**Product**
A bench fraction collector for liquid chromatography. It is computer-controlled and delivers the column's outflow into a field of test tubes, one after another.

**Who needs it**
Makers of chromatography systems, who place it beside their own column, pump and detector and sell the set to laboratories. Their users load it by hand and leave it running.

**Volume**
- 300 a year

**What it must do**
- Fill at least 80 glass tubes of 15 x 100 mm (12 mL) in one run; the tubes come out together
- Change tubes after a set time, a set number of drops or a detector peak
- Handle watery liquids at 0.1 to 2.5 mL/min
- Reach the neighbouring tube within 0.3 s
- Collect at least 1 L of waste without plumbing
- Carry 0.1 kg at the outlet
- Let the user replace everything the sample touches without opening the housing

**Limits**
- 400 mm wide, 400 mm deep and 280 mm high, the flexible liquid line aside
- Under 10 kg with empty tubes

**Use and abuse**
- A hand leaning with 50 N on whatever overhangs the tubes, above the foremost one, must not bring it down on the glass
- The contents of ten broken tubes stay contained
- Buffer dripping anywhere on the machine must not reach the mains

**Must fit**
- Liquid tubing of 1.6 mm outside diameter
- 230 V, 50 Hz, 50 W, through an IEC 60320 C14 inlet
- Nine-pin RS-232 socket
- Detector signal of 0 to 1 V, on a two-pin GX12 socket
- Pump output of 24 V, 0.3 A, on a three-pin M8 socket
- Safety to IEC 61010-1

# The design

**What sets the size**

Tubes of 15 mm at 20 mm pitch leave 4.5 mm of plate between 15.5 mm holes. Ten rows of ten give 100 tubes in a 200 mm square, comfortably over the 80 asked. A waste trough 106 mm wide goes beside them. The rack is then 330 mm wide, its tray 345, and the machine 358 over two 6 mm side cheeks. With a tower 100 mm deep behind the tubes, the depth also stays under 400.

At 2.5 mL/min and 20 µL a drop, drops come 0.48 s apart. If I change tubes in 0.2 s, the move can fit between two drops.

**Tubes stand still, the outlet moves**

A turntable could take 83 tubes in rings of 70, 90 and 110 mm radius. It would jerk about 1.8 kg of open, full tubes at every change, and the outlet would still have to move between rings. So the rack rests and the outlet moves in X and Y.

A bridge carried at both ends would be stiffer than a cantilever. It would also put a guide in front of the tubes, among drips and hands. I take the cantilever and keep the X guides inside the tower, behind a slot 43 mm high.

**A hand on the arm**

The 50 N acts at the front tube row, 246 mm ahead of the X rods: 50 x 0.246 = 12.3 N m. I put one 12 mm hardened rod under the slot and one over it, 110 mm apart. Each then takes 12.3 / 0.110 = 112 N sideways, or 56 N per ball bush. With the vertical load and an off-centre hand added, the worst bush stays under 100 N against its rated 410 N.

The arm's spine is a 45 x 20 x 5 aluminium angle. Over 225 mm of overhang it bends at 50 x 225 = 11,250 N mm, at most about 30 N/mm² at its upper edge. It sags about half a millimetre; the rods add up to 1.6 mm, and the spine's twist under an off-centre hand up to 0.5 mm. I estimate 1 to 2.7 mm in all, still to be tested. The slide clears the glass by 4.7 mm and the capillary's tip by 7.7 mm.

The grey sheet cover must not press on the slide inside it. It therefore rests on a milled cap in front and on the carriage behind. The front feet stand under the front tube row, so the same hand does not tip the machine.

**Drives**

A screw of 8 mm lead would have to turn at 1,200 rpm for 160 mm/s, where a stepper is weak. A 20-tooth belt pulley moves 40 mm a turn and needs 240 rpm.

- **X:** about 1.5 kg moves. A 20 mm step in 0.2 s with a 160 mm/s peak needs 2.1 m/s², or 3.2 N. The liquid line pulls up to 1.5 N, and I allow 3 N for friction. A NEMA 17 set to 0.2 N m gives 0.2 / 0.00637 = 31 N holding, and I count on half of that at speed.
- **Y:** under 0.2 kg moves on a 9 mm miniature rail. A NEMA 14 of 0.18 N m holds 28 N, and I count on 14 N running. It sits at the arm's rear end, behind the X rods, where it partly balances the arm.

Both axes are level, so neither needs a brake. Optical switches give the home position, and steps are counted from there. Each idler turns on an eccentric hexagon axle; a spanner swings it to tension the belt.

**Liquid in the slot**

A bellows would have to fold 267 mm of slot into 24 mm at each end of travel, which is 11 to 1. I leave the slot open and put a folded pan under the X rods and belt. Its corners are sealed and a tube drains it below the machine. The power supply stands under this roof on 6 mm spacers. The deck's seams to the cheeks are filled with sealant, and its standoffs have closed ends, so a spill runs off the front lip once the two locating pins' holes are sealed too.

A vacuum-formed polypropylene tray catches broken tubes. It keeps roughly 0.35 L of room with the loaded rack in it; ten tubes hold 0.12 L.

**The outlet**

The user's 1.6 mm PTFE capillary runs unbroken through the nozzle and is the only wetted part. A ferrule grips it, and slackening one fitting frees it. Outside the nozzle it slides in a springy PA12 guide tube that arches to the left cheek.

Two clear light guides carry an infrared beam across the hanging drop. Emitter and receiver sit behind them, on the dry side of the acetal slide's foot.

**Making 300 a year**

This volume does not carry large moulds. Deck, hood, bottom plate and rear cover are 1.5 mm aluminium, laser-cut and, but for the flat rear cover, folded. They are 345.4 mm wide between cheeks 346 apart, which leaves 0.3 mm a side for paint and bending error. The rack's plates and the trough are stainless sheet, because buffers lie on them. Carriage, head and rod posts are milled aluminium. The nozzle's body, spout and fitting are turned polypropylene. Only the keys are injection-moulded: twelve a machine makes 3,600 a year from one small tool.

Motors, rods, bushes, rail, belts, pulleys, supply and sockets are bought. So is the X home flag, cast in black rubber to drawing.

**Wiring**

The inlet and supply both sit on the bottom plate, so the rear cover carries no mains; it is drawn back on its slack signal and earth leads, then the signal plug is pulled and the earth nut undone. A ten-way ribbon to the carriage rolls in a U of about 10 mm radius on the pan's floor. The panel's ribbon runs in clips up the left cheek. No two plugs on one board are alike.

**Assembly and service**

The arm is built and its belt tuned on the bench, then dowelled to the carriage. Rods, posts, pan and cheeks follow, and this unit is lowered over the deck. After the seams are sealed come the hood, the wired bottom plate, the rear cover, the arm's cover and the nozzle, and last the loaded tray. For service, the rear cover opens the tower. The corner tubes are taught at the end, which takes up lasting errors in the rack's position; the 1.3 mm it can shift either way at each loading stays inside a 13 mm tube mouth.

**Check against the brief**

- **Tubes:** met, 100, drawn out together on the tray. The nozzle passes the outer rows by at least 3 mm before a buffer.
- **Tube change within 0.3 s:** met by calculation at 0.2 s; to be timed.
- **Flow of 0.1 to 2.5 mL/min:** met; the 1 mm bore costs water at most 1.7 kPa a metre.
- **Time, drop and peak control:** the hardware is provided for; the controller's program isn't shown. Drop counting over the whole flow range is to be tested.
- **Waste of 1 L:** met, about 1.68 L to the brim.
- **Outlet load of 0.1 kg:** met; with it X needs 7.9 N of the 15 N counted on.
- **Replaceable wetted path, 1.6 mm tubing:** met.
- **Size:** met, 358 x 352 x 246 mm over the rear sockets, of 400 x 400 x 280.
- **Mass:** estimated at about 8 kg, and still under 10 kg if 1 kg of tubes comes on top; to be weighed.
- **50 N hand:** met by estimate, with some 2 mm left under the slide; to be tested.
- **Ten broken tubes:** met.
- **Drips kept from the mains:** to be tested with water.
- **Mains and sockets:** the connectors are met. Pump and 5 V rail take about 12 W of the 50 W supply; the whole draw is to be measured.
- **IEC 61010-1:** the arm's pressure on a trapped finger is within the limit by calculation, the slide's is not; the rest is to be tested.

Some weak spots stay open. What enters the slot drains onto the bench; a hose to a vessel has to be added. Until encoders or a stall check are added, a hand that stalls the arm loses its position until it homes again. There is no guard over the arm; the stop key puts the motor drivers to sleep but does not cut the power. Whether the buyer allows this has to be asked. The arm can trap a finger inside the slot's ends with up to 31 N. IEC 61010-1 allows an unguarded part 150 N and 50 N/cm², which 31 N keeps on 0.62 cm² of contact; the flat retainers give a finger that much. The X home flag's blade, 1 x 8 mm at its end, gives only 0.08 cm², and in steel would press with 390 N/cm². It is therefore of polyurethane rubber, 70 Shore A, with a modulus of 10 N/mm² at most. Over 13 mm of free length, even with its tip held, it folds at π² x 10 x 1² / (3 x 13²) = 0.19 N/mm², or 19 N/cm², and the finger meets the retainer. The slide can press a finger on the tower's wall with 28 N, on 0.49 cm² of its foot: 57 N/cm², a miss. That face must grow to at least 0.57 cm², or the Y motor's current come down. By its own weight the rubber blade sags less than 0.3 mm, with 1 mm free on each side in its switch. The guide tube and the lead bound to it flex at every move, and their life is unproven until a flexing test before release.

design.py (build123d, millimetres) builds the pieces and their assembly, and ends with product, the parts list, where each made piece names the folder of its shop programs. Its other words: bodies: what moves as one, the first standing still; joins: how the copies of a body hold; joints: a tree, each at 0 in the pose drawn; holds_by: the pair that keeps a setting, or hand, or load; stops: copies that meet at the end of a range; couples: gears, screws, belts and cables; cables: drawn only; order: each copy with the way it comes from, and how far; show: about six seconds of the product at work; in_place: wound, tied or threaded where it sits; yearly: how many are made in a year; spec: the ratings, loads, sizes and flows of such a product; drives: what moves each axis; tools: tool points with their payload. Part 1 of 4:

FILE: design.py
"""Fraction collector: a cantilever X-Y robot that carries a drip nozzle over a rack of test tubes."""
import math

from build123d import *


# ---- Threads
PITCH = {3: 0.5, 4: 0.7}
CLEAR = {3: 3.4, 4: 4.5}
CLINCH_HOLE = 4.2  # M3 self-clinching nuts and standoffs
EDGE_BREAK = 0.3
DOWEL_D, DOWEL_GRIP, DOWEL_PLAY, SHORT_DOWEL = 3, 0.02, 0.03, 8  # ISO 2338; pressed into one piece, a slip fit in the other

# ---- Housing: y = 0 is the tower's front wall
INNER = 173  # half the width between the cheeks
CHEEK_T, CHEEK_ROUND, CHEEK_PROUD = 6, 2, 1
CHEEK_FRONT, CHEEK_LOW, CHEEK_TOE, CHEEK_HEEL = -245, 1, 35, 52
CHEEK_THREAD = 4.3  # blind, so that no screw shows outside
SKIN = 1.5  # the housing's sheet, and its inside bend radius
RELIEF = 1.5
DECK_FRONT, DECK_Z, LIP_LOW = -242, 19.5, 5
SLOT_LOW, SLOT_HIGH, SLOT_RETURN = 132.5, 175.5, 9
KNEE_Z, TOP_Z, BACK_Y = 212, 245, 99
PANEL_ANGLE = 28
PANEL_L = (TOP_Z - KNEE_Z) / math.sin(math.radians(PANEL_ANGLE))
PANEL_RUN = PANEL_L * math.cos(math.radians(PANEL_ANGLE))
PANEL = Plane((0, 0, KNEE_Z), (1, 0, 0), (0, -math.sin(math.radians(PANEL_ANGLE)), math.cos(math.radians(PANEL_ANGLE))))
BOTTOM_Z, EDGE_GAP, FOOT_SEAT = 6, 0.3, 2.2
SHEET_HALF = INNER - EDGE_GAP  # every sheet stays clear of the cheeks, for the coats and the bends' tolerance
DECK_PATH = [(SLOT_RETURN, SLOT_LOW), (0, SLOT_LOW), (0, DECK_Z), (DECK_FRONT, DECK_Z), (DECK_FRONT, LIP_LOW)]
DECK_FLAT, SEAL_LAP, BLIND_THREAD = SHEET_HALF - 2 * SKIN, 2, 5  # where the side bends begin; the sealant behind the corners; the deck's standoffs
SIDE_FLANGE, BACK_FLANGE, HOOD_FLANGE, HOOD_FLANGE_L, HOOD_SCREW_IN = 11.5, 14, 34, 54, 5.5
DECK_SCREWS = [(-225, 11.5), (-135, 11.5), (-25, 11.5), (8, 40), (8, 115)]  # y, z
HOOD_SCREWS = [tuple(PANEL.from_local_coords((0, s, HOOD_SCREW_IN - HOOD_FLANGE)))[1:] for s in (0, 56)]  # before and behind the display board
BACK_SCREWS_X, BACK_SCREW_IN = (-150, -50, 50, 150), 8.5
BACK_LOW = [(x, BOTTOM_Z + BACK_SCREW_IN) for x in BACK_SCREWS_X] + [(107, 48)]  # the last holds the inlet's tab
BACK_HIGH = [(x, TOP_Z - BACK_SCREW_IN) for x in BACK_SCREWS_X]
DECK_ROWS = (-210, -45)
FRONT_FEET, DECK_PROPS, REAR_FEET = [(x, y) for y in DECK_ROWS for x in (-150, 150)], [(0, y) for y in DECK_ROWS], [(-109, 85), (109, 85)]
VENT_W, VENT_L, VENT_PITCH = 3, 24, 9
WEEPS = [(x, 0) for x in (-167, 167)]  # a slot in the bottom plate beside each rear corner of the deck

# ---- Control panel: x across, s up the slope
PANEL_MID = 34
DIGIT_PITCH, WINDOW_H, WINDOW_LAP = 13.3, 20, 2.5
WINDOWS = [(-133.5, 51, 4), (-75.5, 39, 3), (-30, 26, 2)]  # middle, width, digits
FILTER_T, FOIL_T = 2, 0.2
OVERLAY_W, OVERLAY_H, KEYPAD_W, KEYPAD_H = 344, 64, 150, 42
KEY_W, KEY_H, KEY_TALL, KEY_WALL, KEY_PLAY, KEY_DRAFT = 14, 13, 4.2, 1.2, 0.3, 2
KEY_BOSS, KEY_BORE, KEY_BLEND, KEY_SLIT = 5.6, 3.4, 0.4, 0.8
KEY_FIRST, KEY_PITCH, KEY_ROWS = 26, 18, (PANEL_MID - 9.5, PANEL_MID + 9.5)
GREY_KEYS = [(KEY_FIRST + k * KEY_PITCH, s) for s in KEY_ROWS for k in range(4)]
BLUE_KEYS = [(KEY_FIRST + k * KEY_PITCH, KEY_ROWS[row]) for k, row in ((5, 0), (6, 0), (7, 0), (6, 1))]
KEYS = GREY_KEYS + BLUE_KEYS
TACT_H, TACT_BUTTON, TACT_TRAVEL, TACT_PINS = 11, 3.5, 0.25, (6.5, 4.5)  # 6 x 6 tactile switch

# ---- Boards
PCB_T, PCB_HOLE = 1.6, 3.2
PCB_CORNER = 2
DISPLAY_BOARD, DISPLAY_STANDOFF = (330, 50), 12
DISPLAY_HOLES = [(x, s) for x in (-155, -50, 53, 143) for s in (-20, 20)]
MAIN_BOARD, MAIN_AT, MAIN_STANDOFF = (120, 76), (-58, 42), 8
MAIN_HOLES = [(x, y) for x in (-56, 56) for y in (-34, 22)]
ARM_BOARD, ARM_BOARD_Z, ARM_STANDOFF = (56, 20), 92.5, 20
ARM_HOLES = [(-24, 0), (24, 0)]
XH_PITCH, XH_TALL, IDC_PITCH, IDC_WIDE, IDC_TALL, IDC_WAYS = 2.5, 10, 2.54, 8.9, 13, (10, 14)
# x, y, ways: no two plugs of a board are alike, and those that leave the bottom plate stand in one row at the open back
MAIN_PLUGS = {"supply": (43, -31, 2), "x motor": (-52, 32, 4), "carriage": (-33.5, 32, 10), "x home": (-16.5, 32, 3), "drop": (-2.5, 32, 5),
              "panel": (19.5, 32, 14), "rear": (44, 32, 7)}
ARM_PLUGS = {"carriage": (0, -4, 10), "y motor": (-12, 5.5, 4), "y home": (1, 5.5, 3)}
DISPLAY_PLUG = (2, 6, 14)
LATCH_W, LATCH_T, LATCH_BARB, LATCH_NOTCH = 3, 0.8, 0.5, 2  # a clip over the ribbon's plug hooks into a notch at each end of the header

# ---- Tray, rack, tubes and waste trough
RACK_Y = -120
TRAY_W, TRAY_D, TRAY_R, TRAY_H, TRAY_T, TRAY_RIM, TRAY_DRAFT, TRAY_FILLET = 345, 239, 28, 11, 1.8, 7, 10, 2
PINS, BEAD_L, BEAD_H = [(-110, 0), (110, 0)], 260, 1.5  # about the rack's middle: two pins lie anywhere in one long bead of the tray
PIN_D, PIN_H, PIN_TAPER, PIN_STUD, PIN_PLAY = 6, 1.3, 45, 6, 0.2
PIN_TIP, PIN_RELIEF = PIN_D - 2 * PIN_H * math.tan(math.radians(PIN_TAPER)), (2.3, 1.3)
RACK_W, RACK_D, RACK_T, RACK_THIN = 330, 220, 1.5, 0.8  # floor and top plate carry the load; middle plate and trough are thin
RACK_FLOOR_D, RACK_FLOOR_R = 224, TRAY_R - TRAY_RIM  # the tray's walls locate it, with 0.8 of play all round
TUBE_D, TUBE_L, TUBE_WALL, TUBE_PLAY, TUBE_SEAT = 15, 100, 1, 0.5, 10.5  # 12 mL test tube
TUBE_PITCH, TUBE_COUNT, TUBE_FIRST_X = 20, 10, -27
TUBES = [(TUBE_FIRST_X + i * TUBE_PITCH, (j - (TUBE_COUNT - 1) / 2) * TUBE_PITCH) for j in range(TUBE_COUNT) for i in range(TUBE_COUNT)]
RACK_POSTS = [(x, y) for x in (-154, 154) for y in (-102, 102)]
RACK_POST_D, RACK_POST_L, RACK_SPACER_L, RACK_SPACER_BORE, RACK_THREAD = 6, 48.5, 16.5, 3.2, 8
RACK_FLOOR_Z = DECK_Z + TRAY_T + 1.65  # it stands on the heads of its screws
RACK_MID_Z = RACK_FLOOR_Z + RACK_T + RACK_SPACER_L
RACK_TOP_Z = RACK_MID_Z + RACK_THIN + RACK_POST_L
TUBE_Z = RACK_FLOOR_Z + RACK_T - TUBE_D / 2 + math.sqrt(TUBE_D**2 - TUBE_SEAT**2) / 2
TROUGH_X, TROUGH_W, TROUGH_D, TROUGH_H, TROUGH_R, TROUGH_PLAY = -92, 106, 190, 86, 1, 1

# ---- Belt drives: GT2 belt, 6 wide, on 20 teeth
BELT_PITCH, BELT_W, BELT_BACK, BELT_LAND, TEETH = 2, 6, 0.376, 0.254, 20
BELT_TOOTH = [(0.216, 0.706), (0.481, 0.471), (0.68, 0)]
PITCH_R = TEETH * BELT_PITCH / (2 * math.pi)
BELT_UP = 16  # the belt's middle over the plate that carries its motor
X_BELT, Y_BELT = 620, 650
X_SPAN, Y_SPAN = [(length - TEETH * BELT_PITCH) / 2 for length in (X_BELT, Y_BELT)]
PULLEY_D, PULLEY_HUB, PULLEY_FACE, PULLEY_FLANGE = 16, 7, 7, 1
PULLEY_MID = PULLEY_HUB + PULLEY_FLANGE + PULLEY_FACE / 2
SHAFT_D, SHAFT_FLAT, PILOT_D, LEAD_OUT = 5, 0.5, 22, 12
X_MOTOR = dict(side=42.3, length=34, holes=31, deep=4.5, shaft=24, front=8, rear=9, corner=4.5, wire=1.2)  # NEMA 17
Y_MOTOR = dict(side=35, length=34, holes=26, deep=4, shaft=22, front=7, rear=8, corner=4, wire=1.1)  # NEMA 14
IDLER_W, IDLER_RING = 8.5, 7
AXLE_FLATS, AXLE_THROW, AXLE_NECK, AXLE_JOURNAL, AXLE_GROOVE, AXLE_GROOVE_W, AXLE_TIP, AXLE_THREAD = 12, 2, 6.8, 4.99, 4, 0.8, 1.2, 7.3
AXLE_SEAT, AXLE_HOLE = BELT_UP - IDLER_W / 2, 4.1
AXLE_L = AXLE_SEAT + IDLER_W + AXLE_GROOVE_W + AXLE_TIP
JAW_L, JAW_T, JAW_LOW, JAW_HIGH, JAW_HEEL, JAW_GAP, JAW_GROOVE, JAW_TEETH = 28.5, 6, -4.5, 10.5, 3.3, 0.6, 1.5, 14
JAW_SCREWS, JAW_THREAD = [(-11, 6.5), (11, 6.5)], 6.8
PAD_T = 8
OPTO_HOLES, OPTO_W, OPTO_H, OPTO_EAR, OPTO_GAP, OPTO_THREAD = 19, 6.4, 10.8, 3, 3.1, 6  # slotted optical switch
FLAG_T, FLAG_FOOT, FLAG_H, FLAG_BLADE_H, FLAG_ROOT, FLAG_BEND = 1, 12, 22, 8, 5.5, (5.5, 11)
X_BLADE, Y_BLADE = 15, 27  # both switches trip while the nozzle is well inside the trough
FLAG_SCREWS, FLAG_THREAD = [(7.5, 10.5), (7.5, 18)], 7.8

# ---- X axis
ARM_X = -66  # where the arm stands
BASE_T, BASE_Z, BASE_W, BASE_FRONT, BASE_BACK, BASE_WALL, BASE_GAP = 2, 57.5, 342, 3, 96, 12.5, 0.3
BASE_TOP, BASE_CORNER, SEAL_LEG = BASE_Z + BASE_T, 2 * BASE_T + BASE_GAP, 9
GROMMET_HOLE, GROMMET_BORE, GROMMET_SKIN, GROMMET_SLIT = 25, 19, 0.8, (18, 2, -3)  # the slit's length, width, y
RIBBON_X = MAIN_AT[0] + MAIN_PLUGS["carriage"][0]
GROMMETS, GROMMET_FILL = [(-134, 23.5), (RIBBON_X, 62)], 4  # the first lies over nothing electric; the carriage ribbon's is filled with sealant
DRAIN, DRAIN_D, DRAIN_WALL, DRAIN_PLAY, DRAIN_LOW = (-158, 15), 8, 1, (0.1, 1), 4  # play in the X base, in the bottom plate
RIBBON_CLIP, RIBBON_Y, RIBBON_W, RIBBON_T = (-25, 72), 85, 12.7, 1
RIBBON_CLAMP_W, RIBBON_SPARE = 10, 10  # at the left stop so much ribbon still lies flat between the clamp and the rolling bend
SHELF_T, SHELF_Z, SHELF_LEG, SHELF_TIE = 1, 81, 8, -15  # the ribbon's bracket on the carriage
HOLDER_W, HOLDER_L, HOLDER_BASE, HOLDER_ARM, HOLDER_ROOT = 24, 12, 2, 1, 2  # self-adhesive clips for the panel's ribbon
TRUNK_Y, TRUNK_Z = 81, 87  # that ribbon climbs the cheek at this y, and passes the post at this z
WALL_HOLDER_X, POST_HOLDER_Y, CHEEK_HOLDERS_Z, HOOD_HOLDERS_X = -152, 58, (115, 165, 222), (-150, -82, -14)
SPLASH_T, SPLASH_W, SPLASH_LOW, SPLASH_TOP, SPLASH_LIP = 1, 336, 77, 195, 4.3
SPLASH_SCREWS = [(x, z) for x in (-160, 160) for z in (90, 186)]
ROD_D, ROD_Y, ROD_Z, ROD_SEAT, ROD_THREAD = 12, 36, (76, 186), 7, 10  # one rod under the slot, one over it
ROD_MID = sum(ROD_Z) / 2
BUSH_D, BUSH_L, BUSH_GROOVES = 21, 30, 23
CARRIAGE_L, HEAD_W = 2 * BUSH_L + 0.4, 28
CARRIAGE_FRONT, CARRIAGE_BOSS, CARRIAGE_WEB, CARRIAGE_BACK = 15, ROD_Y - HEAD_W / 2, 45, 55
CARRIAGE_LOW, CARRIAGE_WAIST, CARRIAGE_NOSE, CARRIAGE_TOP, CARRIAGE_R = 63, (89, 120), 126, 137, (10, 8)
RETAINER_T, RETAINER_SHIELD, RETAINER_HOLE, RETAINER_SLOT = 1.5, (111, 173, 180), 15, (1, 3.1)
RETAINER_SCREWS, RETAINER_THREAD = [(20, 130.5), (50, 105)], 5.5  # y, z
RETAINER_DOWELS, RETAINER_DOWEL_IN = [(50, 131), (51, 67)], 6
HEAD_SCREWS, HEAD_DOWEL = [(ROD_Y + c, ROD_Z[1] + c) for c in (-10, 10)], (ROD_Y + 10, ROD_Z[1] - 10)
X_BUFFER_H, X_BUFFER_Z = 4, 100
POST_T, POST_W, POST_END_T, POST_PAD = 16, 25, 10, 62
POST_X, POST_L = INNER - POST_T, 2 * (ROD_MID - BASE_TOP)  # its inner face
POST_DOWELS, POST_DOWEL_IN, POST_TIES, TIE_SINK = (-25, 25), 4.5, (-15, 15), (6, 3.5)  # z from the post's middle
POST_SCREWS, POST_THREAD = [(4, -8), (4, 8)], 6.8  # x from the inner face, y
ROD_L = 2 * (POST_X + ROD_SEAT)
X_REACH = POST_X - X_BUFFER_H - RETAINER_T - CARRIAGE_L / 2  # to each side of the middle
X_BELT_Y, X_BELT_Z = CARRIAGE_BACK + PAD_T + BELT_BACK + PITCH_R, BASE_TOP + BELT_UP
X_HOME = (7, 15)  # on the left post's back: behind its inner face, above its middle
X_FLAG = (ROD_Y + POST_W / 2 + 4 + FLAG_BLADE_H, ROD_MID + X_HOME[1] - FLAG_T / 2)  # y, z of the blade's rear edge
X_FLAG_SCREWS = [(X_FLAG[0] - v, X_FLAG[1] + u) for u, v in FLAG_SCREWS]

# ---- Arm and Y axis: x from the arm's middle
ARM_W, ARM_H, ARM_LOW, ARM_FRONT, COVER_T, COVER_R = 55, 38, 135, -244, 1, 4
ARM_BACK, COVER_TAIL, COVER_LEAD = 21, 7, 1  # the tails of the cover's walls stand on the carriage
CAP_T, CAP_R, ARM_TOP = 1.5, 1, ARM_LOW + ARM_H
CAP_LEFT, CAP_DEEP, CAP_PLAY, CAP_LEAD, CAP_SCREW, CAP_THREAD = 3, 8.5, 0.2, 0.5, (11, -238), 8.3  # the boss behind the cap, and its screw: x, y
COVER_SCREWS = [(y, 150) for y in (-220, -115, -10)]  # on the left side
SPINE_W, SPINE_H, SPINE_T, SPINE_FRONT, SPINE_BACK = 45, 20, 5, -242, 91
SPINE_LEFT, SPINE_TOP = COVER_T - ARM_W / 2, CARRIAGE_TOP + SPINE_T
SPINE_SCREWS, SPINE_THREAD = [(x, y) for x in (-8, 11) for y in (20, 50.5)], 8.1
DOWELS, DOWEL_IN = [(1.5, 20), (1.5, 50.5)], 5
Y_BELT_X, Y_MOTOR_Y, Y_BELT_Z = -8, 73, SPINE_TOP + BELT_UP
NOZZLE_X, NOZZLE_Y = TUBE_FIRST_X - ARM_X, RACK_Y + TUBES[0][1]  # over the first tube
Y_RANGE = (-3, 190)
SLIDE_Y = NOZZLE_Y + 4
RAIL_X, RAIL_L, RAIL_W, RAIL_H, RAIL_PITCH, RAIL_SINK, SEAT_DEEP = 11, 220, 9, 6.5, 20, 3.5, 0.5  # miniature rail 9
BLOCK_L, BLOCK_W, BLOCK_H, BLOCK_HOLES = 28.9, 20, 10, (15, 10)
RAIL_Y, RAIL_Z = SLIDE_Y + sum(Y_RANGE) / 2, SPINE_TOP - SEAT_DEEP
RAIL_SCREWS = [(RAIL_X, RAIL_Y + k * RAIL_PITCH) for k in range(-5, 6)]
Y_BUFFER_D, Y_BUFFER_H, SPACER_D = 8, 8, 6  # a rubber tube on a spacer
Y_BUFFERS = [(RAIL_X, SLIDE_Y + end + way * (BLOCK_L + Y_BUFFER_D) / 2) for end, way in zip(Y_RANGE, (-1, 1))]
SEAT_W, SEAT_END = RAIL_W + 0.1, Y_BUFFERS[1][1] + 4.5
Y_HOME = (4, 10.5)
Y_HOME_SCREWS = [(Y_HOME[0] + side * OPTO_HOLES / 2, Y_HOME[1]) for side in (-1, 1)]
Y_FLAG_Z = SPINE_TOP + 4  # the blade's lower edge
SLIDE_L, SLIDE_LEG, SLIDE_FOOT, SLIDE_LOW, SLIDE_STEP = 30, (21.5, 25.2), 29, 127, 133.5
SLIDE_LEFT, SLIDE_SEAT, SLIDE_TOP = Y_BELT_X + PITCH_R + BELT_BACK, RAIL_Z + BLOCK_H, Y_BELT_Z + JAW_HIGH
SLIDE_GRIP, SLIDE_SINK, SLIDE_BORE = 7.5, 6, 3.2  # under the screws' heads, their counterbore and hole
BLOCK_SCREWS = [(RAIL_X + i * BLOCK_HOLES[0] / 2, j * BLOCK_HOLES[1] / 2) for i in (-1, 1) for j in (-1, 1)]
Y_FLAG_SCREWS = [(Y_HOME[0] - FLAG_T / 2 + u, Y_FLAG_Z + v) for u, v in FLAG_SCREWS]

# ---- Nozzle: y from the fall line
BRACKET_T, BRACKET_W, BRACKET_TOP, BRACKET_END = 2, 22, 149, 10
BRACKET_EARS = [(16.2, SLIDE_LOW, 135), (19, 135, 143)]  # for the rear screw, and for the lead's clamp: as far as y, from z, to z
BRACKET_SCREWS = [(y, (SLIDE_LOW + SLIDE_STEP) / 2) for y in (0, 12.5)]
NOZZLE_D, NOZZLE_H = 15, 22
SPIGOT_D, SPIGOT_PITCH, SPIGOT_L, SPIGOT_RELIEF = 8, 1, 6.5, (6.6, 1.5)
BRACKET_HOLE = SPIGOT_D + 0.2
PORT_D, PORT_PITCH, PORT_CORE, PORT_THREAD, PORT_DEEP = 6.35, 25.4 / 28, 5.45, 6.5, 8  # 1/4-28 UNF flat-bottom port
CAPILLARY_D, CAPILLARY_BORE, CAPILLARY_WAY, TIP_Z = 1.6, 1, 1.7, 130  # the tip is cut short, so that its drop hangs in the beam and over the glass
FERRULE_D, FERRULE_RIM, FERRULE_H, FERRULE_CONE = 4.2, 1, 3, 30
FITTING_D, FITTING_H, FITTING_LIFT = 11, 11.5, 0.5
FITTING_NOSE, FITTING_RELIEF = (5.2, 1.2, 2.5), (5.1, 1.5)  # the nose's diameter, and from, to over the port's floor
COLLET_D, COLLET_L, COLLET_GRIP, COLLET_BITE, COLLET_STOP, COLLET_LIP = 6.1, 9, 0.1, 0.1, 0.5, (5, 1)  # push-in cartridge for 3 mm tube, in a 6 H7 seat
COLLET_SEAT, COLLET_PILOT, COLLET_BARBS = 8.4, 5.8, (3, 6)  # its seat is reamed so deep, in a hole drilled so wide
SPOUT_D, SPOUT_NUT_H, SPOUT_TIP_D, SPOUT_L, SPOUT_THREAD, SPOUT_DEEP = 12, 9, 3.5, 13.5, 6, 7.6
LIGHT_D, LIGHT_Y, LIGHT_Z, LIGHT_IN, LIGHT_NOTCH = 3, (-7, 7), 129.5, 4.5, 3.6  # the drop counter's two clear light guides
EYE_D, EYE_RIM, EYE_GRIP = 2, (2.6, 0.5), 0.1  # its emitter and receiver
MIRROR = (5, 4, 0.7)  # on each guide's mitre
LINE_D, LINE_SCREW, LINE_RISE = 3, (12.5, 165), 25  # the line's guide tube, and its clip on the left cheek: y, z, degrees
LINE_BORE, LINE_END, LINE_TAIL = 2, 21, 6  # each end of the tube is drawn as a piece; the rear one ends so far behind the clip's middle
WRAP_T, WRAP_L = 0.3, 5
LEAD_D, LEAD_WAY, LEAD_Y, LEAD_SCREW = 1, 1.2, 17, (12.5, 139)  # the drop counter's lead, its hole through the slide's foot, and its clamp's screw: y, z
SQUEEZE = 0.2  # a saddle's groove is so much shallower than what it holds
LINE_SADDLE = dict(size=(16, 8, 6), heel=4, grooves=[(6, LINE_D), (9.5, LEAD_D)])  # each groove: how far from the screw, how wide
LEAD_SADDLE = dict(size=(10, 8, 4), heel=3.5, grooves=[(LEAD_Y - LEAD_SCREW[0], LEAD_D)])

# ---- Supply and sockets
SUPPLY, SUPPLY_AT, SUPPLY_STEP, SUPPLY_PITCH = (99, 82, 30), (55.5, 46.5), 17, 9.5
SUPPLY_HOLES, SUPPLY_THREAD, SUPPLY_WASHER = [(x, y) for x in (-37, 37) for y in (-31, 31)], 2, 0.6  # its screws may enter 2 at most
SUPPLY_LIFT = 6  # it stands on spacers, clear of anything that wets the bottom plate
SOCKET_Z, INLET_X, INLET_CUT, INLET_BEZEL = 36, 139, (47.5, 27.5), (51.5, 31)  # IEC 60320 C14 with fuse and switch
INLET_TAB, INLET_WINDOW = (101, 55), 0.75  # the bottom plate's tab that carries it: from x, up to z; play in the rear cover
SERIAL_X, SERIAL_CUT, SERIAL_SHELL, SERIAL_HOLES, SERIAL_BOLT = -80, (20.5, 11.6), (19.3, 10.7), 25, 3.1  # DE-9, IEC 60807
DETECTOR_X, DETECTOR_HOLE = -42, 12.2  # GX12, two pins
PUMP_X, PUMP_HOLE = -14, 10.2  # M8 A, three female contacts
NUT_SEAT = 2  # the panel that the nuts of both are drawn on
EARTH_STUD, PILLAR_STUD = (4, 10), (3, 8)
BOTTOM_EARTHS, BASE_EARTHS = [(152, 20), (125, 16)], [(97, 78), (158, 84)]  # x, y
REAR_EARTH, DECK_EARTH, HOOD_EARTH = (4, 47), (140, 40), (120, TOP_Z - BACK_SCREW_IN)  # x, z

LOW, HIGH = (Align.CENTER, Align.CENTER, Align.MIN), (Align.CENTER, Align.CENTER, Align.MAX)
RIGHT, LEFT, BACK, FORE, UP, DOWN = (1, 0, 0), (-1, 0, 0), (0, 1, 0), (0, -1, 0), (0, 0, 1), (0, 0, -1)


def facing(way, *point):
    """A place whose z axis points this way."""
    return Location(Plane(point, z_dir=way))


def square(side):
    return [(i * side / 2, j * side / 2) for i in (-1, 1) for j in (-1, 1)]


def nearest(sketch, point):
    return sketch.vertices().sort_by_distance(tuple(point))[0]


def strip(path, t, r=None):
    """The section of a folded sheet: the metal lies to the left of the path, r is the inside radius."""
    path, r = [Vector(p) for p in path], r or t
    ways = [(b - a).normalized() for a, b in zip(path, path[1:])]
    lefts = [Vector(-w.Y, w.X) for w in ways]
    other = [p + (a + b) * t / (1 + a.dot(b)) for p, a, b in zip(path, lefts[:1] + lefts, lefts + lefts[-1:])]
    with BuildSketch() as section:
        Polygon(*[(p.X, p.Y) for p in path + other[::-1]], align=None)
        for k in range(1, len(path) - 1):
            outer, inner = (path[k], other[k]) if ways[k - 1].cross(ways[k]).Z > 0 else (other[k], path[k])
            fillet(nearest(section, outer), r + t)
            fillet(nearest(section, inner), r)
    return section.sketch


def bore(d, depth):
    """A flat-ended hole, down from each of the current places."""
    Cylinder(d / 2, depth, align=HIGH, mode=Mode.SUBTRACT)


def pilot_depth(d, thread):
    """How deep a blind hole is drilled for this much thread."""
    return thread + 1.5 * PITCH[d] + 0.05


def tapped(d, thread):
    """A blind tapped hole, with the rest of its tap drill."""
    bore(d, thread)
    bore(d - PITCH[d], pilot_depth(d, thread))


def dowel_hole(depth, fit=-DOWEL_GRIP):
    """A blind reamed hole, with the rest of its drill."""
    bore(DOWEL_D + fit, depth)
    bore(DOWEL_D - 0.2, depth + 1)


# ======== Housing

def cheek_corners():
    """The cheek's corners as y, z, radius: it stands proud of the hood all round."""
    lean = [CHEEK_PROUD * math.tan(math.radians(a / 2)) for a in (PANEL_ANGLE, 90 - PANEL_ANGLE)]
    back, top = BACK_Y + CHEEK_PROUD, TOP_Z + CHEEK_PROUD
    return [(CHEEK_FRONT, CHEEK_LOW, 4), (back, CHEEK_LOW, 6), (back, top, 6), (PANEL_RUN - lean[0], top, 10),
            (-CHEEK_PROUD, KNEE_Z + lean[1], 10), (-CHEEK_PROUD, CHEEK_HEEL, 10), (CHEEK_FRONT, CHEEK_TOE, 6)]


def cheek_outline():
    with BuildSketch() as outline:
        Polygon(*[c[:2] for c in cheek_corners()], align=None)
        for y, z, r in cheek_corners():
            fillet(nearest(outline, (y, z)), r)
    return outline.sketch


CHEEK_SCREWS = DECK_SCREWS + [(ROD_Y, ROD_MID + z) for z in POST_TIES] + HOOD_SCREWS
CHEEK_DOWELS, CHEEK_DOWEL_IN = [(ROD_Y, ROD_MID + z) for z in POST_DOWELS], 4


def make_right_cheek():
    with BuildPart() as cheek:
        with BuildSketch(Plane.YZ):
            add(cheek_outline())
        extrude(amount=CHEEK_T)
        fillet(cheek.faces().sort_by(Axis.X)[-1].edges(), CHEEK_ROUND)
        with Locations(*[facing(LEFT, 0, y, z) for y, z in CHEEK_SCREWS]):
            tapped(3, CHEEK_THREAD)
        with Locations(*[facing(LEFT, 0, y, z) for y, z in CHEEK_DOWELS]):
            dowel_hole(CHEEK_DOWEL_IN, DOWEL_PLAY)
    return cheek.part


def make_left_cheek():
    with BuildPart() as cheek:
        add(make_right_cheek())
        mirror(about=Plane.YZ, mode=Mode.REPLACE)
        with Locations(facing(RIGHT, 0, *LINE_SCREW)):
            tapped(3, CHEEK_THREAD)
    return cheek.part


def make_deck():
    """Front lip, deck and the tower's lower wall in one sheet."""
    free = 2 * SKIN + 1
    with BuildPart() as deck:
        with BuildSketch(Plane.YZ):
            add(strip(DECK_PATH, SKIN))
        extrude(amount=DECK_FLAT)
        with BuildSketch(Plane.XZ.offset(free)):  # side flange under the deck
            add(strip([(SHEET_HALF, DECK_Z - SIDE_FLANGE), (SHEET_HALF, DECK_Z), (DECK_FLAT - 1, DECK_Z)], SKIN))
        extrude(amount=-DECK_FRONT - 2 * free)
        with BuildSketch(Plane.XY.offset(DECK_Z + free)):  # side flange behind the wall
            add(strip([(DECK_FLAT - 1, 0), (SHEET_HALF, 0), (SHEET_HALF, SIDE_FLANGE)], SKIN))
        extrude(amount=SLOT_LOW - DECK_Z - 2 * free)
        with Locations((0, DECK_FRONT, LIP_LOW)):  # the lip closes the flange's end
            Box(SHEET_HALF, SKIN, DECK_Z - free - LIP_LOW, align=Align.MIN)
        with Locations(*[facing(RIGHT, SHEET_HALF, y, z) for y, z in DECK_SCREWS]):
            bore(CLEAR[3], SKIN)
        mirror(about=Plane.YZ)
        with Locations(*[(x, y, DECK_Z) for x, y in FRONT_FEET + DECK_PROPS]):
            bore(CLINCH_HOLE, SKIN)
        with Locations(*[(x, RACK_Y + y, DECK_Z) for x, y in PINS]):
            bore(CLEAR[3], SKIN)
        with Locations(facing(FORE, DECK_EARTH[0], 0, DECK_EARTH[1])):
            bore(EARTH_STUD[0], SKIN)
    return deck.part


def panel_openings():
    """Display windows and key holes, on the panel."""
    with BuildSketch() as openings:
        for x, width, _ in WINDOWS:
            with Locations((x, PANEL_MID)):
                RectangleRounded(width, WINDOW_H, 0.8)
        with Locations(*KEYS):
            RectangleRounded(KEY_W + 2 * KEY_PLAY, KEY_H + 2 * KEY_PLAY, 1.5)
    return openings.sketch


def make_hood():
    back, start = BACK_Y - SKIN, (PANEL_L - HOOD_FLANGE_L) / 2
    with BuildPart() as hood:
        with BuildSketch(Plane.YZ):
            add(strip([(back, TOP_Z - BACK_FLANGE), (back, TOP_Z), (PANEL_RUN, TOP_Z), (0, KNEE_Z), (0, SLOT_HIGH), (SLOT_RETURN, SLOT_HIGH)], SKIN))
        extrude(amount=SHEET_HALF)
        with BuildSketch(PANEL):  # room and reliefs for the side flange, under the overlay
            with Locations((SHEET_HALF, PANEL_L / 2)):
                Rectangle(4 * SKIN, HOOD_FLANGE_L)
            with Locations((SHEET_HALF, start - RELIEF / 2), (SHEET_HALF, PANEL_L - start + RELIEF / 2)):
                SlotOverall(4 * SKIN + 2 * RELIEF, RELIEF)
        extrude(amount=-SKIN, mode=Mode.SUBTRACT)
        with BuildSketch(Plane(PANEL.from_local_coords((0, start, 0)), RIGHT, -PANEL.y_dir)):
            add(strip([(SHEET_HALF, -HOOD_FLANGE), (SHEET_HALF, 0), (SHEET_HALF - 3 * SKIN, 0)], SKIN))
        extrude(amount=-HOOD_FLANGE_L)
        with Locations(Location(PANEL) * Pos(SHEET_HALF, -HOOD_SCREW_IN, -HOOD_FLANGE)):  # an ear reaches forward to the front screw
            Box(SKIN, start + HOOD_SCREW_IN, 2 * HOOD_SCREW_IN, align=(Align.MAX, Align.MIN, Align.MIN))
        with Locations(*[facing(RIGHT, SHEET_HALF, y, z) for y, z in HOOD_SCREWS]):
            bore(CLEAR[3], SKIN)
        mirror(about=Plane.YZ)
        with BuildSketch(PANEL):
            add(panel_openings())
            with Locations(*[(x, PANEL_MID + s) for x, s in DISPLAY_HOLES]):
                Circle(CLINCH_HOLE / 2)
        extrude(amount=-SKIN, mode=Mode.SUBTRACT)
        with Locations(*[facing(BACK, x, back, z) for x, z in BACK_HIGH]):
            bore(CLINCH_HOLE, SKIN)
        with Locations(facing(BACK, HOOD_EARTH[0], back, HOOD_EARTH[1])):
            bore(EARTH_STUD[0], SKIN)
    return hood.part


def make_bottom_plate():
    """Carries the whole mains circuit: inlet, supply and their earth studs."""
    back = BACK_Y - SKIN
    with BuildPart() as plate:
        with BuildSketch(Plane.YZ):
            add(strip([(DECK_FRONT + SKIN + EDGE_GAP, BOTTOM_Z), (back, BOTTOM_Z), (back, BOTTOM_Z + BACK_FLANGE)], SKIN))
        extrude(amount=SHEET_HALF, both=True)
        with BuildSketch(Plane.XZ.offset(-back)) as tab:
            with Locations((SHEET_HALF, INLET_TAB[1])):
                Rectangle(SHEET_HALF - INLET_TAB[0], INLET_TAB[1] - BOTTOM_Z - BACK_FLANGE, align=Align.MAX)
            fillet(tab.vertices().group_by(Axis.Y)[-1], 2)
            with Locations((INLET_X, SOCKET_Z)):
                RectangleRounded(*INLET_CUT, 1.5, mode=Mode.SUBTRACT)
        extrude(amount=SKIN)
        with BuildSketch(Plane.XY.offset(BOTTOM_Z)):
            with Locations(*FRONT_FEET, *DECK_PROPS, *REAR_FEET, *[(SUPPLY_AT[0] + x, SUPPLY_AT[1] + y) for x, y in SUPPLY_HOLES]):
                Circle(CLEAR[3] / 2)
            with Locations(*[(MAIN_AT[0] + x, MAIN_AT[1] + y) for x, y in MAIN_HOLES]):
                Circle(CLINCH_HOLE / 2)
            with Locations(*BOTTOM_EARTHS):
                Circle(EARTH_STUD[0] / 2)
            with Locations(DRAIN):
                Circle((DRAIN_D + DRAIN_PLAY[1]) / 2)
            with Locations(MAIN_AT):
                with GridLocations(VENT_PITCH, 0, 10, 1):
                    SlotOverall(VENT_L, VENT_W, rotation=90)
            with Locations(*WEEPS):
                SlotOverall(VENT_L, VENT_W, rotation=90)
        extrude(amount=SKIN, mode=Mode.SUBTRACT)
        with Locations(*[facing(BACK, x, back, z) for x, z in BACK_LOW]):
            bore(CLINCH_HOLE, SKIN)
    return plate.part


def make_rear_cover():
    with BuildPart() as cover:
        with BuildSketch(Plane.XZ):
            with Locations((0, (BOTTOM_Z + TOP_Z) / 2)):
                RectangleRounded(2 * SHEET_HALF, TOP_Z - BOTTOM_Z - 4 * SKIN, 1)
            with Locations(*BACK_LOW, *BACK_HIGH, *SPLASH_SCREWS):
                Circle(CLEAR[3] / 2, mode=Mode.SUBTRACT)
            with Locations((INLET_X, SOCKET_Z)):
                RectangleRounded(*[side + 2 * INLET_WINDOW for side in INLET_BEZEL], 2, mode=Mode.SUBTRACT)
            with Locations((SERIAL_X, SOCKET_Z)):
                RectangleRounded(*SERIAL_CUT, 2, mode=Mode.SUBTRACT)
                SlotCenterToCenter(SERIAL_HOLES, SERIAL_BOLT, mode=Mode.SUBTRACT)
            for x, hole in ((DETECTOR_X, DETECTOR_HOLE), (PUMP_X, PUMP_HOLE)):
                with Locations((x, SOCKET_Z)):
                    Circle(hole / 2, mode=Mode.SUBTRACT)
            with Locations(REAR_EARTH):
                Circle(EARTH_STUD[0] / 2, mode=Mode.SUBTRACT)
            with Locations((SUPPLY_AT[0], SOCKET_Z), (-SUPPLY_AT[0], KNEE_Z), (SUPPLY_AT[0], KNEE_Z)):
                with GridLocations(VENT_PITCH, 0, 9, 1):
                    SlotOverall(VENT_L, VENT_W, rotation=90, mode=Mode.SUBTRACT)
        extrude(amount=SKIN)
    return cover.part


# ======== Control panel

def make_overlay():
    with BuildPart() as overlay:
        with BuildSketch():
            with Locations((0, PANEL_L / 2)):
                RectangleRounded(OVERLAY_W, OVERLAY_H, 2)
            add(panel_openings(), mode=Mode.SUBTRACT)
        extrude(amount=FOIL_T)
    return overlay.part


def make_keypad_foil():
    """Lies unbroken over all the keys and seals them; they are pressed through it."""
    with BuildPart() as foil:
        with BuildSketch():
            with Locations(((KEY_FIRST + max(KEYS)[0]) / 2, PANEL_MID)):
                RectangleRounded(KEYPAD_W, KEYPAD_H, 3)
        extrude(amount=FOIL_T)
    return foil.part


def make_filter(window):
    with BuildPart() as pane:
        with BuildSketch():
            RectangleRounded(WINDOWS[window][1] + 2 * WINDOW_LAP, WINDOW_H + 2 * WINDOW_LAP, 1)
        extrude(amount=FILTER_T)
    return pane.part


def make_key():
    """Pressed onto its switch's button; its face lies level with the overlay, under the foil."""
    hollow = KEY_TALL - KEY_WALL
    with BuildPart() as key:
        with BuildSketch():
            RectangleRounded(KEY_W, KEY_H, 1.8)
        extrude(amount=KEY_TALL, taper=KEY_DRAFT)
        fillet(key.faces().sort_by(Axis.Z)[-1].edges(), 0.6)
        with BuildSketch():  # cored out
            RectangleRounded(KEY_W - 2 * KEY_WALL, KEY_H - 2 * KEY_WALL, 1.8 - KEY_WALL)
        extrude(amount=hollow, taper=KEY_DRAFT, mode=Mode.SUBTRACT)
        Cone(KEY_BOSS / 2, KEY_BOSS / 2 + 0.1, hollow, align=LOW)
        fillet(key.faces().filter_by(Plane.XY).sort_by(Axis.Z)[-2].edges(), KEY_BLEND)
        with Locations(facing(DOWN, 0, 0, 0)):
            CounterSinkHole(KEY_BORE / 2, KEY_BORE / 2 + EDGE_BREAK, hollow, 90)
        Box(KEY_BOSS + 1, KEY_SLIT, hollow - KEY_BLEND - 0.1, align=LOW, mode=Mode.SUBTRACT)  # the boss springs open
    return key.part


def bare_board(size, holes, pin_holes=()):
    with BuildPart() as board:
        with BuildSketch():
            RectangleRounded(*size, PCB_CORNER)
            with Locations(*holes):
                Circle(PCB_HOLE / 2, mode=Mode.SUBTRACT)
            for place in pin_holes:
                with Locations(place):
                    with GridLocations(*TACT_PINS, 2, 2):
                        Circle(0.55, mode=Mode.SUBTRACT)
        extrude(amount=PCB_T)
    return board.part


def make_display_board():
    return bare_board(DISPLAY_BOARD, DISPLAY_HOLES, [(x, s - PANEL_MID) for x, s in KEYS])


def make_main_board():
    return bare_board(MAIN_BOARD, MAIN_HOLES)


def make_arm_board():
    return bare_board(ARM_BOARD, ARM_HOLES)


# ======== Tray, rack and trough

def tray_mould(inset):
    """The basin, grown inward from the tray's underside by inset; it reaches up to the rim."""
    grow = TRAY_T - inset - TRAY_RIM
    with BuildPart() as basin:
        with BuildSketch(Plane.XY.offset(inset)):
            RectangleRounded(TRAY_W + 2 * grow, TRAY_D + 2 * grow, TRAY_R + grow)
        extrude(amount=TRAY_H - TRAY_T, taper=-TRAY_DRAFT)
        fillet(basin.faces().sort_by(Axis.Z)[0].edges(), TRAY_FILLET + TRAY_T - inset)
        with BuildSketch(Plane.XY.offset(inset)):  # the bead over the locating pins
            SlotCenterToCenter(BEAD_L, PIN_D + 2 * PIN_PLAY + 2 * inset * math.tan(math.radians(45 - PIN_TAPER / 2)))
        extrude(amount=BEAD_H, taper=PIN_TAPER, mode=Mode.SUBTRACT)
    return basin.part


def make_tray():
    """Fits either way round: the cheeks guide its rim, and its bead drops over the pins."""
    with BuildPart() as tray:
        add(tray_mould(0))
        with BuildSketch(Plane.XY.offset(TRAY_H - TRAY_T)):
            RectangleRounded(TRAY_W, TRAY_D, TRAY_R)
        extrude(amount=TRAY_T)
        add(tray_mould(TRAY_T), mode=Mode.SUBTRACT)
        fillet(tray.faces().sort_by(Axis.Z)[-1].inner_wires()[0].edges(), TRAY_T)
    return tray.part


def make_locating_pin():
    root, relief = PIN_RELIEF
    with BuildPart() as pin:
        with BuildSketch(Plane.XZ):
            Polygon((0, -PIN_STUD), (1.1, -PIN_STUD), (1.5, 0.4 - PIN_STUD), (1.5, -relief), (root / 2, -relief), (root / 2, 0),
                    (PIN_D / 2, 0), (PIN_TIP / 2, PIN_H), (0, PIN_H), align=None)
        revolve(axis=Axis.Z)
    return pin.part


def make_rack_plate(t=RACK_T):
    with BuildPart() as plate:
        with BuildSketch():
            RectangleRounded(RACK_W, RACK_D, 1.5)
            with Locations(*TUBES):
                Circle((TUBE_D + TUBE_PLAY) / 2, mode=Mode.SUBTRACT)
            with Locations(*RACK_POSTS):
                Circle(CLEAR[3] / 2, mode=Mode.SUBTRACT)
            with Locations((TROUGH_X, 0)):
                RectangleRounded(TROUGH_W + 2 * TROUGH_PLAY, TROUGH_D + 2 * TROUGH_PLAY, 1, mode=Mode.SUBTRACT)
        extrude(amount=t)
    return plate.part


def make_middle_plate():
    return make_rack_plate(RACK_THIN)


def make_rack_floor():
    with BuildPart() as plate:
        with BuildSketch():
            RectangleRounded(RACK_W, RACK_FLOOR_D, RACK_FLOOR_R)
            with Locations(*TUBES):
                Circle(TUBE_SEAT / 2, mode=Mode.SUBTRACT)
            with Locations(*RACK_POSTS):
                Circle(CLEAR[3] / 2, mode=Mode.SUBTRACT)
        extrude(amount=RACK_T)
    return plate.part


def make_rack_post():
    with BuildPart() as post:
        Cylinder(RACK_POST_D / 2, RACK_POST_L, align=LOW)
        chamfer(post.edges().filter_by(GeomType.CIRCLE), EDGE_BREAK)
        with Locations(facing(UP, 0, 0, RACK_POST_L), facing(DOWN, 0, 0, 0)):
            tapped(3, RACK_THREAD)
    return post.part


def make_rack_spacer():
    with BuildPart() as spacer:
        Cylinder(RACK_POST_D / 2, RACK_SPACER_L, align=LOW)
        chamfer(spacer.edges().filter_by(GeomType.CIRCLE), EDGE_BREAK)
        Hole(RACK_SPACER_BORE / 2)
    return spacer.part


def make_trough():
    """Floor and sides of the waste trough; it lifts out of the rack to be emptied."""
    with BuildPart() as trough:
        with BuildSketch(Plane.XZ):
            add(strip([(-TROUGH_W / 2, TROUGH_H), (-TROUGH_W / 2, 0), (TROUGH_W / 2, 0), (TROUGH_W / 2, TROUGH_H)], RACK_THIN, TROUGH_R))
        extrude(amount=TROUGH_D / 2, both=True)
    return trough.part


def make_trough_end():
    with BuildPart() as end:
        with BuildSketch(Plane.XZ) as outline:
            with Locations((0, RACK_THIN)):
                Rectangle(TROUGH_W - 2 * RACK_THIN, TROUGH_H - RACK_THIN, align=(Align.CENTER, Align.MIN))
            fillet(outline.vertices().group_by(Axis.Y)[0], TROUGH_R)
        extrude(amount=RACK_THIN)
    return end.part


# ======== X axis

def make_x_base():
    """A drained pan that roofs the electrics: the only holes that are not closed are the drain and the first grommet's slit, both at the far left."""
    half, deep, top = BASE_W / 2, BASE_BACK - BASE_FRONT, BASE_Z + BASE_WALL
    with BuildPart() as base:
        with BuildSketch(Plane.YZ):
            add(strip([(BASE_FRONT, top), (BASE_FRONT, BASE_Z), (BASE_BACK, BASE_Z), (BASE_BACK, top)], BASE_T))
        extrude(amount=half - BASE_CORNER, both=True)
        with BuildSketch(Plane.XZ.offset(BASE_CORNER - BASE_BACK)):
            add(strip([(-half, top), (-half, BASE_Z), (half, BASE_Z), (half, top)], BASE_T))
        extrude(amount=deep - 2 * BASE_CORNER)
        with BuildSketch(Plane.XY.offset(top)):  # above the bends the walls run on into the corners
            with Locations((0, BASE_FRONT + deep / 2)):
                Rectangle(BASE_W, deep)
                Rectangle(BASE_W - 2 * BASE_T, deep - 2 * BASE_T, mode=Mode.SUBTRACT)
                with GridLocations(BASE_W, deep, 2, 2):
                    Rectangle(2 * (BASE_T + BASE_GAP), 2 * (BASE_T + BASE_GAP), mode=Mode.SUBTRACT)
        extrude(amount=BASE_CORNER - BASE_WALL)
        with BuildSketch(Plane.XY.offset(BASE_Z)):
            with Locations((-X_SPAN / 2, X_BELT_Y)):
                Circle(PILOT_D / 2 + 0.15)
                with Locations(*square(X_MOTOR["holes"])):
                    Circle(CLEAR[3] / 2)
            with Locations((X_SPAN / 2, X_BELT_Y + AXLE_THROW)):
                Circle(AXLE_HOLE / 2)
            with Locations(*[(side * (POST_X + x), ROD_Y + y) for side in (-1, 1) for x, y in POST_SCREWS]):
                Circle(CLEAR[3] / 2)
            with Locations(*REAR_FEET):
                Circle(PILLAR_STUD[0] / 2)
            with Locations(*BASE_EARTHS, RIBBON_CLIP):
                Circle(EARTH_STUD[0] / 2)
            with Locations(*GROMMETS):
                Circle(GROMMET_HOLE / 2)
            with Locations(DRAIN):
                Circle((DRAIN_D + DRAIN_PLAY[0]) / 2)
        extrude(amount=BASE_T, mode=Mode.SUBTRACT)
    return base.part


def make_drain():
    """Starts level with the pan's floor, and ends under the bottom plate."""
    return make_ring(DRAIN_D, DRAIN_D - 2 * DRAIN_WALL, BASE_TOP - DRAIN_LOW)


def make_splash_plate():
    """Comes off with the rear cover; its lip overhangs the back wall of the X base."""
    back = BACK_Y - SKIN
    with BuildPart() as plate:
        with BuildSketch(Plane.YZ):
            add(strip([(back - SPLASH_LIP, SPLASH_LOW - SPLASH_LIP), (back, SPLASH_LOW), (back, SPLASH_TOP)], SPLASH_T))
        extrude(amount=SPLASH_W / 2, both=True)
        with Locations(*[facing(BACK, x, back, z) for x, z in SPLASH_SCREWS]):
            bore(CLINCH_HOLE, SPLASH_T)
    return plate.part


POST_SEATS = [z - ROD_MID for z in ROD_Z]
X_HOME_SCREWS = [(X_HOME[0], side * OPTO_HOLES / 2 - X_HOME[1]) for side in (-1, 1)]

def make_rod_post():
    """Its pad is dowelled to the cheek, and the rods are drawn against the floors of their seats. The left one stands upside down."""
    with BuildPart() as post:
        Box(POST_END_T, POST_W, POST_L, align=(Align.MIN, Align.CENTER, Align.CENTER))
        Box(POST_T, POST_W, POST_PAD, align=(Align.MIN, Align.CENTER, Align.CENTER))
        with Locations(*[facing(LEFT, 0, 0, z) for z in POST_SEATS]):  # H7
            CounterSinkHole(ROD_D / 2, ROD_D / 2 + 0.5, ROD_SEAT, 90)
            bore(CLEAR[4], POST_END_T)
        with Locations(*[facing(LEFT, 0, 0, z) for z in POST_TIES]):
            CounterBoreHole(CLEAR[3] / 2, TIE_SINK[0] / 2, TIE_SINK[1])
        with Locations(*[facing(RIGHT, POST_T, 0, z) for z in POST_DOWELS]):
            dowel_hole(POST_DOWEL_IN)
        with Locations(*[facing((0, 0, end), x, y, end * POST_L / 2) for end in (-1, 1) for x, y in POST_SCREWS]):
            tapped(3, POST_THREAD)
        with Locations(*[facing(BACK, x, POST_W / 2, z) for x, z in X_HOME_SCREWS]):
            tapped(3, OPTO_THREAD)
    return post.part


def carriage_outline():
    with BuildSketch() as outline:
        Polygon((CARRIAGE_BOSS, CARRIAGE_LOW), (CARRIAGE_BACK, CARRIAGE_LOW), (CARRIAGE_BACK, CARRIAGE_TOP), (CARRIAGE_FRONT, CARRIAGE_TOP),
                (CARRIAGE_FRONT, CARRIAGE_NOSE), (CARRIAGE_BOSS + 4, CARRIAGE_WAIST[1]), (CARRIAGE_WEB, CARRIAGE_WAIST[1]),
                (CARRIAGE_WEB, CARRIAGE_WAIST[0]), (CARRIAGE_BOSS, CARRIAGE_WAIST[0]), align=None)
        fillet([nearest(outline, (CARRIAGE_WEB, z)) for z in CARRIAGE_WAIST], CARRIAGE_R[0])
        fillet([nearest(outline, (CARRIAGE_BOSS, z)) for z in (CARRIAGE_LOW, CARRIAGE_WAIST[0])], CARRIAGE_R[1])
    return outline.sketch


def on_both_ends(places):
    return [facing((side, 0, 0), side * CARRIAGE_L / 2, y, z) for side in (-1, 1) for y, z in places]


def bush_seats(z, screws, dowels):
    """An H7 bore for two ball bushes, and the holes for the retainers that close it."""
    with Locations(*on_both_ends([(ROD_Y, z)])):
        CounterSinkHole(BUSH_D / 2, BUSH_D / 2 + 0.5, CARRIAGE_L / 2, 90)
    with Locations(*on_both_ends(screws)):
        tapped(3, RETAINER_THREAD)
    with Locations(*on_both_ends(dowels)):
        dowel_hole(RETAINER_DOWEL_IN)


def make_carriage():
    with BuildPart() as carriage:
        with BuildSketch(Plane.YZ):
            add(carriage_outline())
        extrude(amount=CARRIAGE_L / 2, both=True)
        bush_seats(ROD_Z[0], RETAINER_SCREWS, RETAINER_DOWELS)
        with Locations(*[(x, y, CARRIAGE_TOP) for x, y in SPINE_SCREWS]):
            tapped(4, SPINE_THREAD)
        with Locations(*[(x, y, CARRIAGE_TOP) for x, y in DOWELS]):
            dowel_hole(DOWEL_IN)
        with Locations(*[facing(BACK, x, CARRIAGE_BACK, X_BELT_Z + v) for x, v in JAW_SCREWS], *[facing(BACK, x, CARRIAGE_BACK, ARM_BOARD_Z) for x, _ in ARM_HOLES]):
            tapped(3, JAW_THREAD)
    return carriage.part


def make_carriage_head():
    """Runs on the upper rod, over the arm."""
    with BuildPart() as head:
        with Locations((0, ROD_Y, ROD_Z[1])):
            Box(CARRIAGE_L, HEAD_W, HEAD_W)
        bush_seats(ROD_Z[1], HEAD_SCREWS, [HEAD_DOWEL])
    return head.part


def make_retainer():
    """Ties the head to the carriage, closes the bushes' seats, meets the buffer, and shields the arm's root."""
    (low, high, neck), top = RETAINER_SHIELD, ROD_Z[1] + HEAD_W / 2
    with BuildPart() as plate:
        with BuildSketch(Plane.YZ) as outline:
            Polygon((CARRIAGE_BOSS, CARRIAGE_LOW), (CARRIAGE_BACK, CARRIAGE_LOW), (CARRIAGE_BACK, top), (CARRIAGE_BOSS, top), (CARRIAGE_BOSS, neck),
                    (CARRIAGE_FRONT, high), (CARRIAGE_FRONT, CARRIAGE_NOSE), (CARRIAGE_BOSS, low), align=None)
            fillet(outline.vertices().sort_by_distance((CARRIAGE_BOSS, CARRIAGE_LOW))[1:], 2)
            fillet(nearest(outline, (CARRIAGE_BOSS, CARRIAGE_LOW)), CARRIAGE_R[1])
            with Locations(*[(ROD_Y, z) for z in ROD_Z]):
                Circle(RETAINER_HOLE / 2, mode=Mode.SUBTRACT)
            with Locations(*RETAINER_SCREWS, *HEAD_SCREWS):
                Circle(CLEAR[3] / 2, mode=Mode.SUBTRACT)
            with Locations(RETAINER_DOWELS[0]):  # the one reamed hole locates the plate
                Circle((DOWEL_D + DOWEL_PLAY) / 2, mode=Mode.SUBTRACT)
            with Locations(RETAINER_DOWELS[1], HEAD_DOWEL):  # two slots set the arm's pitch, and the upper one lets the head find its rod's height
                SlotCenterToCenter(*RETAINER_SLOT, rotation=90, mode=Mode.SUBTRACT)
            with Locations(*X_FLAG_SCREWS):
                Circle(CLINCH_HOLE / 2, mode=Mode.SUBTRACT)
        extrude(amount=RETAINER_T)
    return plate.part


def make_ribbon_bracket():
    """Hangs on the arm board's screws. The ribbon rolls out under its shelf, and is wrapped round the shelf's end and tied."""
    face = CARRIAGE_BACK + ARM_STANDOFF + PCB_T
    with BuildPart() as bracket:
        with BuildSketch(Plane.YZ):
            add(strip([(face, ARM_BOARD_Z + SHELF_LEG / 2), (face, SHELF_Z), (RIBBON_Y + RIBBON_W / 2, SHELF_Z)], SHELF_T))
        extrude(amount=ARM_HOLES[1][0] + SHELF_LEG / 2, both=True)
        with Locations((0, face, SHELF_Z)):
            Box(2 * ARM_HOLES[1][0] - SHELF_LEG, 2 * SHELF_T + 0.5, ARM_BOARD[1], align=(Align.CENTER, Align.MIN, Align.MIN), mode=Mode.SUBTRACT)
        with Locations(*[facing(BACK, x, face + SHELF_T, ARM_BOARD_Z) for x, _ in ARM_HOLES]):
            bore(CLEAR[3], SHELF_T)
    return bracket.part


# ======== Pieces of both belt drives

def jaw_blank(t):
    with BuildPart() as blank:
        with Locations((0, JAW_LOW)):
            Box(JAW_L, JAW_HIGH - JAW_LOW, t, align=(Align.CENTER, Align.MIN, Align.MIN))
        with Locations(*JAW_SCREWS):
            Hole(CLEAR[3] / 2)
    return blank.part


JAW_GROOVES = [(k - (JAW_TEETH - 1) / 2) * BELT_PITCH for k in range(JAW_TEETH)]


def make_belt_jaw():
    """Presses the belt's back on a flat face at z = 0; its grooves take the GT2 teeth."""
    r = JAW_GROOVE / 2
    with BuildPart() as jaw:
        add(jaw_blank(JAW_T))
        with Locations((0, JAW_HEEL)):
            Box(JAW_L, JAW_HEEL - JAW_LOW, JAW_GAP, align=(Align.CENTER, Align.MAX, Align.MIN), mode=Mode.SUBTRACT)
        with BuildSketch(Plane.XZ.offset(-JAW_HIGH)):
            with Locations(*[(x, JAW_GAP - r) for x in JAW_GROOVES]):
                SlotCenterToCenter(2 * r, 2 * r, rotation=90)
        extrude(amount=JAW_HIGH - JAW_LOW, mode=Mode.SUBTRACT)
    return jaw.part


def make_belt_pad():
    return jaw_blank(PAD_T)


def make_idler_axle():
    """An eccentric: a spanner swings it about its screw to tension the belt, and holds it while the screw is tightened."""
    neck, groove = AXLE_SEAT - 1, AXLE_SEAT + IDLER_W
    with BuildPart() as axle:
        with BuildSketch():
            RegularPolygon(AXLE_FLATS / 2, 6, major_radius=False)
        extrude(amount=neck)
        with BuildSketch(Plane.XZ):
            Polygon((0, neck), (AXLE_NECK / 2, neck), (AXLE_NECK / 2, AXLE_SEAT), (AXLE_JOURNAL / 2, AXLE_SEAT), (AXLE_JOURNAL / 2, groove), (AXLE_GROOVE / 2, groove),
                    (AXLE_GROOVE / 2, groove + AXLE_GROOVE_W), (AXLE_JOURNAL / 2, groove + AXLE_GROOVE_W), (AXLE_JOURNAL / 2, AXLE_L - 0.4),
                    (AXLE_JOURNAL / 2 - 0.4, AXLE_L), (0, AXLE_L), align=None)
        revolve(axis=Axis.Z)
        with Locations(facing(DOWN, 0, AXLE_THROW, 0)):
            tapped(4, AXLE_THREAD)
    return axle.part


def make_home_flag(blade=X_BLADE):
    (low, high), free = FLAG_BEND, 2 * FLAG_T + 0.5
    with BuildPart() as flag:
        with BuildSketch(Plane.XY.offset(low)):
            add(strip([(0, FLAG_ROOT), (0, 0), (FLAG_FOOT, 0)], FLAG_T))
        extrude(amount=high - low)
        with Locations((0, free, 0)):
            Box(FLAG_T, blade - free, FLAG_BLADE_H, align=Align.MIN)
        with Locations((free, 0, low)):
            Box(FLAG_FOOT - free, FLAG_T, FLAG_H - low, align=Align.MIN)
        with Locations(*[facing(BACK, u, FLAG_T, v) for u, v in FLAG_SCREWS]):
            bore(CLEAR[3], FLAG_T)
    return flag.part


def make_long_flag():
    return make_home_flag(Y_BLADE)


# ======== Arm and Y axis

Y_MOTOR_SCREWS = [(Y_BELT_X + x, Y_MOTOR_Y + y) for x, y in square(Y_MOTOR["holes"])]
Y_IDLER_Y, MOTOR_SINK, PILOT_SEAT = Y_MOTOR_Y - Y_SPAN, 6.6, PILOT_D + 0.1


def rail_seat():
    with BuildSketch() as seat:
        with Locations((RAIL_X, SEAT_END)):
            RectangleRounded(SEAT_W, SEAT_END - SPINE_FRONT + 10, 3.5, align=(Align.CENTER, Align.MAX))
    return seat.sketch


def make_spine():
    with BuildPart() as spine:
        with BuildSketch(Plane.XZ.offset(-SPINE_BACK)):
            with Locations((SPINE_LEFT, CARRIAGE_TOP)):
                Rectangle(SPINE_W, SPINE_T, align=Align.MIN)
                Rectangle(SPINE_T, SPINE_H, align=Align.MIN)
        extrude(amount=SPINE_BACK - SPINE_FRONT)
        with BuildSketch(Plane.XY.offset(SPINE_TOP)):
            add(rail_seat())
        extrude(amount=-SEAT_DEEP, mode=Mode.SUBTRACT)
        with BuildSketch(Plane.XY.offset(SPINE_TOP)):  # room for the heads of the motor's screws
            with Locations(*Y_MOTOR_SCREWS[:2]):
                Circle(MOTOR_SINK / 2)
        extrude(amount=SPINE_H, mode=Mode.SUBTRACT)
        with BuildSketch(Plane.XY.offset(CARRIAGE_TOP)):
            with Locations(*RAIL_SCREWS, *Y_BUFFERS, *Y_HOME_SCREWS):  # tapped M3
                Circle(1.5)
            with Locations(*SPINE_SCREWS):
                Circle(CLEAR[4] / 2)
            with Locations(*DOWELS):
                Circle((DOWEL_D + DOWEL_PLAY) / 2)
            with Locations(*Y_MOTOR_SCREWS, CAP_SCREW):
                Circle(CLEAR[3] / 2)
            with Locations((Y_BELT_X, Y_MOTOR_Y)):
                Circle(PILOT_SEAT / 2)
            with Locations((Y_BELT_X - AXLE_THROW, Y_IDLER_Y)):
                Circle(AXLE_HOLE / 2)
        extrude(amount=SPINE_T, mode=Mode.SUBTRACT)
        with Locations(*[facing(LEFT, SPINE_LEFT, y, z) for y, z in COVER_SCREWS]):  # tapped M3
            bore(3, SPINE_T)
    return spine.part


def make_arm_cover():
    """Borne at both ends: in front it lies on the cap's boss, and behind its walls stand on the carriage."""
    half, tail = ARM_W / 2, ARM_BACK - COVER_TAIL
    with BuildPart() as cover:
        with BuildSketch(Plane.XZ.offset(-ARM_BACK)):
            add(strip([(half, ARM_LOW), (half, ARM_TOP), (-half, ARM_TOP), (-half, ARM_LOW)], COVER_T, COVER_R))
        extrude(amount=ARM_BACK - ARM_FRONT - CAP_T)
        with BuildSketch(Plane.YZ):
            Polygon((tail, ARM_LOW), (ARM_BACK, ARM_LOW), (ARM_BACK, CARRIAGE_TOP + COVER_LEAD), (ARM_BACK - COVER_LEAD, CARRIAGE_TOP), (tail, CARRIAGE_TOP), align=None)
        extrude(amount=half, both=True, mode=Mode.SUBTRACT)
        with Locations(*[facing(LEFT, -half, y, z) for y, z in COVER_SCREWS]):
            bore(CLEAR[3], COVER_T)
    return cover.part


def cap_face():
    with BuildSketch() as face:
        with Locations((0, ARM_LOW + ARM_H / 2)):
            RectangleRounded(ARM_W, ARM_H, CAP_R)
    return face.sketch


def cap_boss():
    """Stands on the spine, to the right of the idler, and fills the cover's corner."""
    right, top = ARM_W / 2 - COVER_T - CAP_PLAY, ARM_TOP - COVER_T
    with BuildSketch() as boss:
        with Locations((CAP_LEFT, SPINE_TOP)):
            Rectangle(right - CAP_LEFT, top - SPINE_TOP, align=Align.MIN)
        fillet(boss.vertices().sort_by_distance((right, top))[1:], CAP_R)
        fillet(nearest(boss, (right, top)), COVER_R)
    return boss.sketch
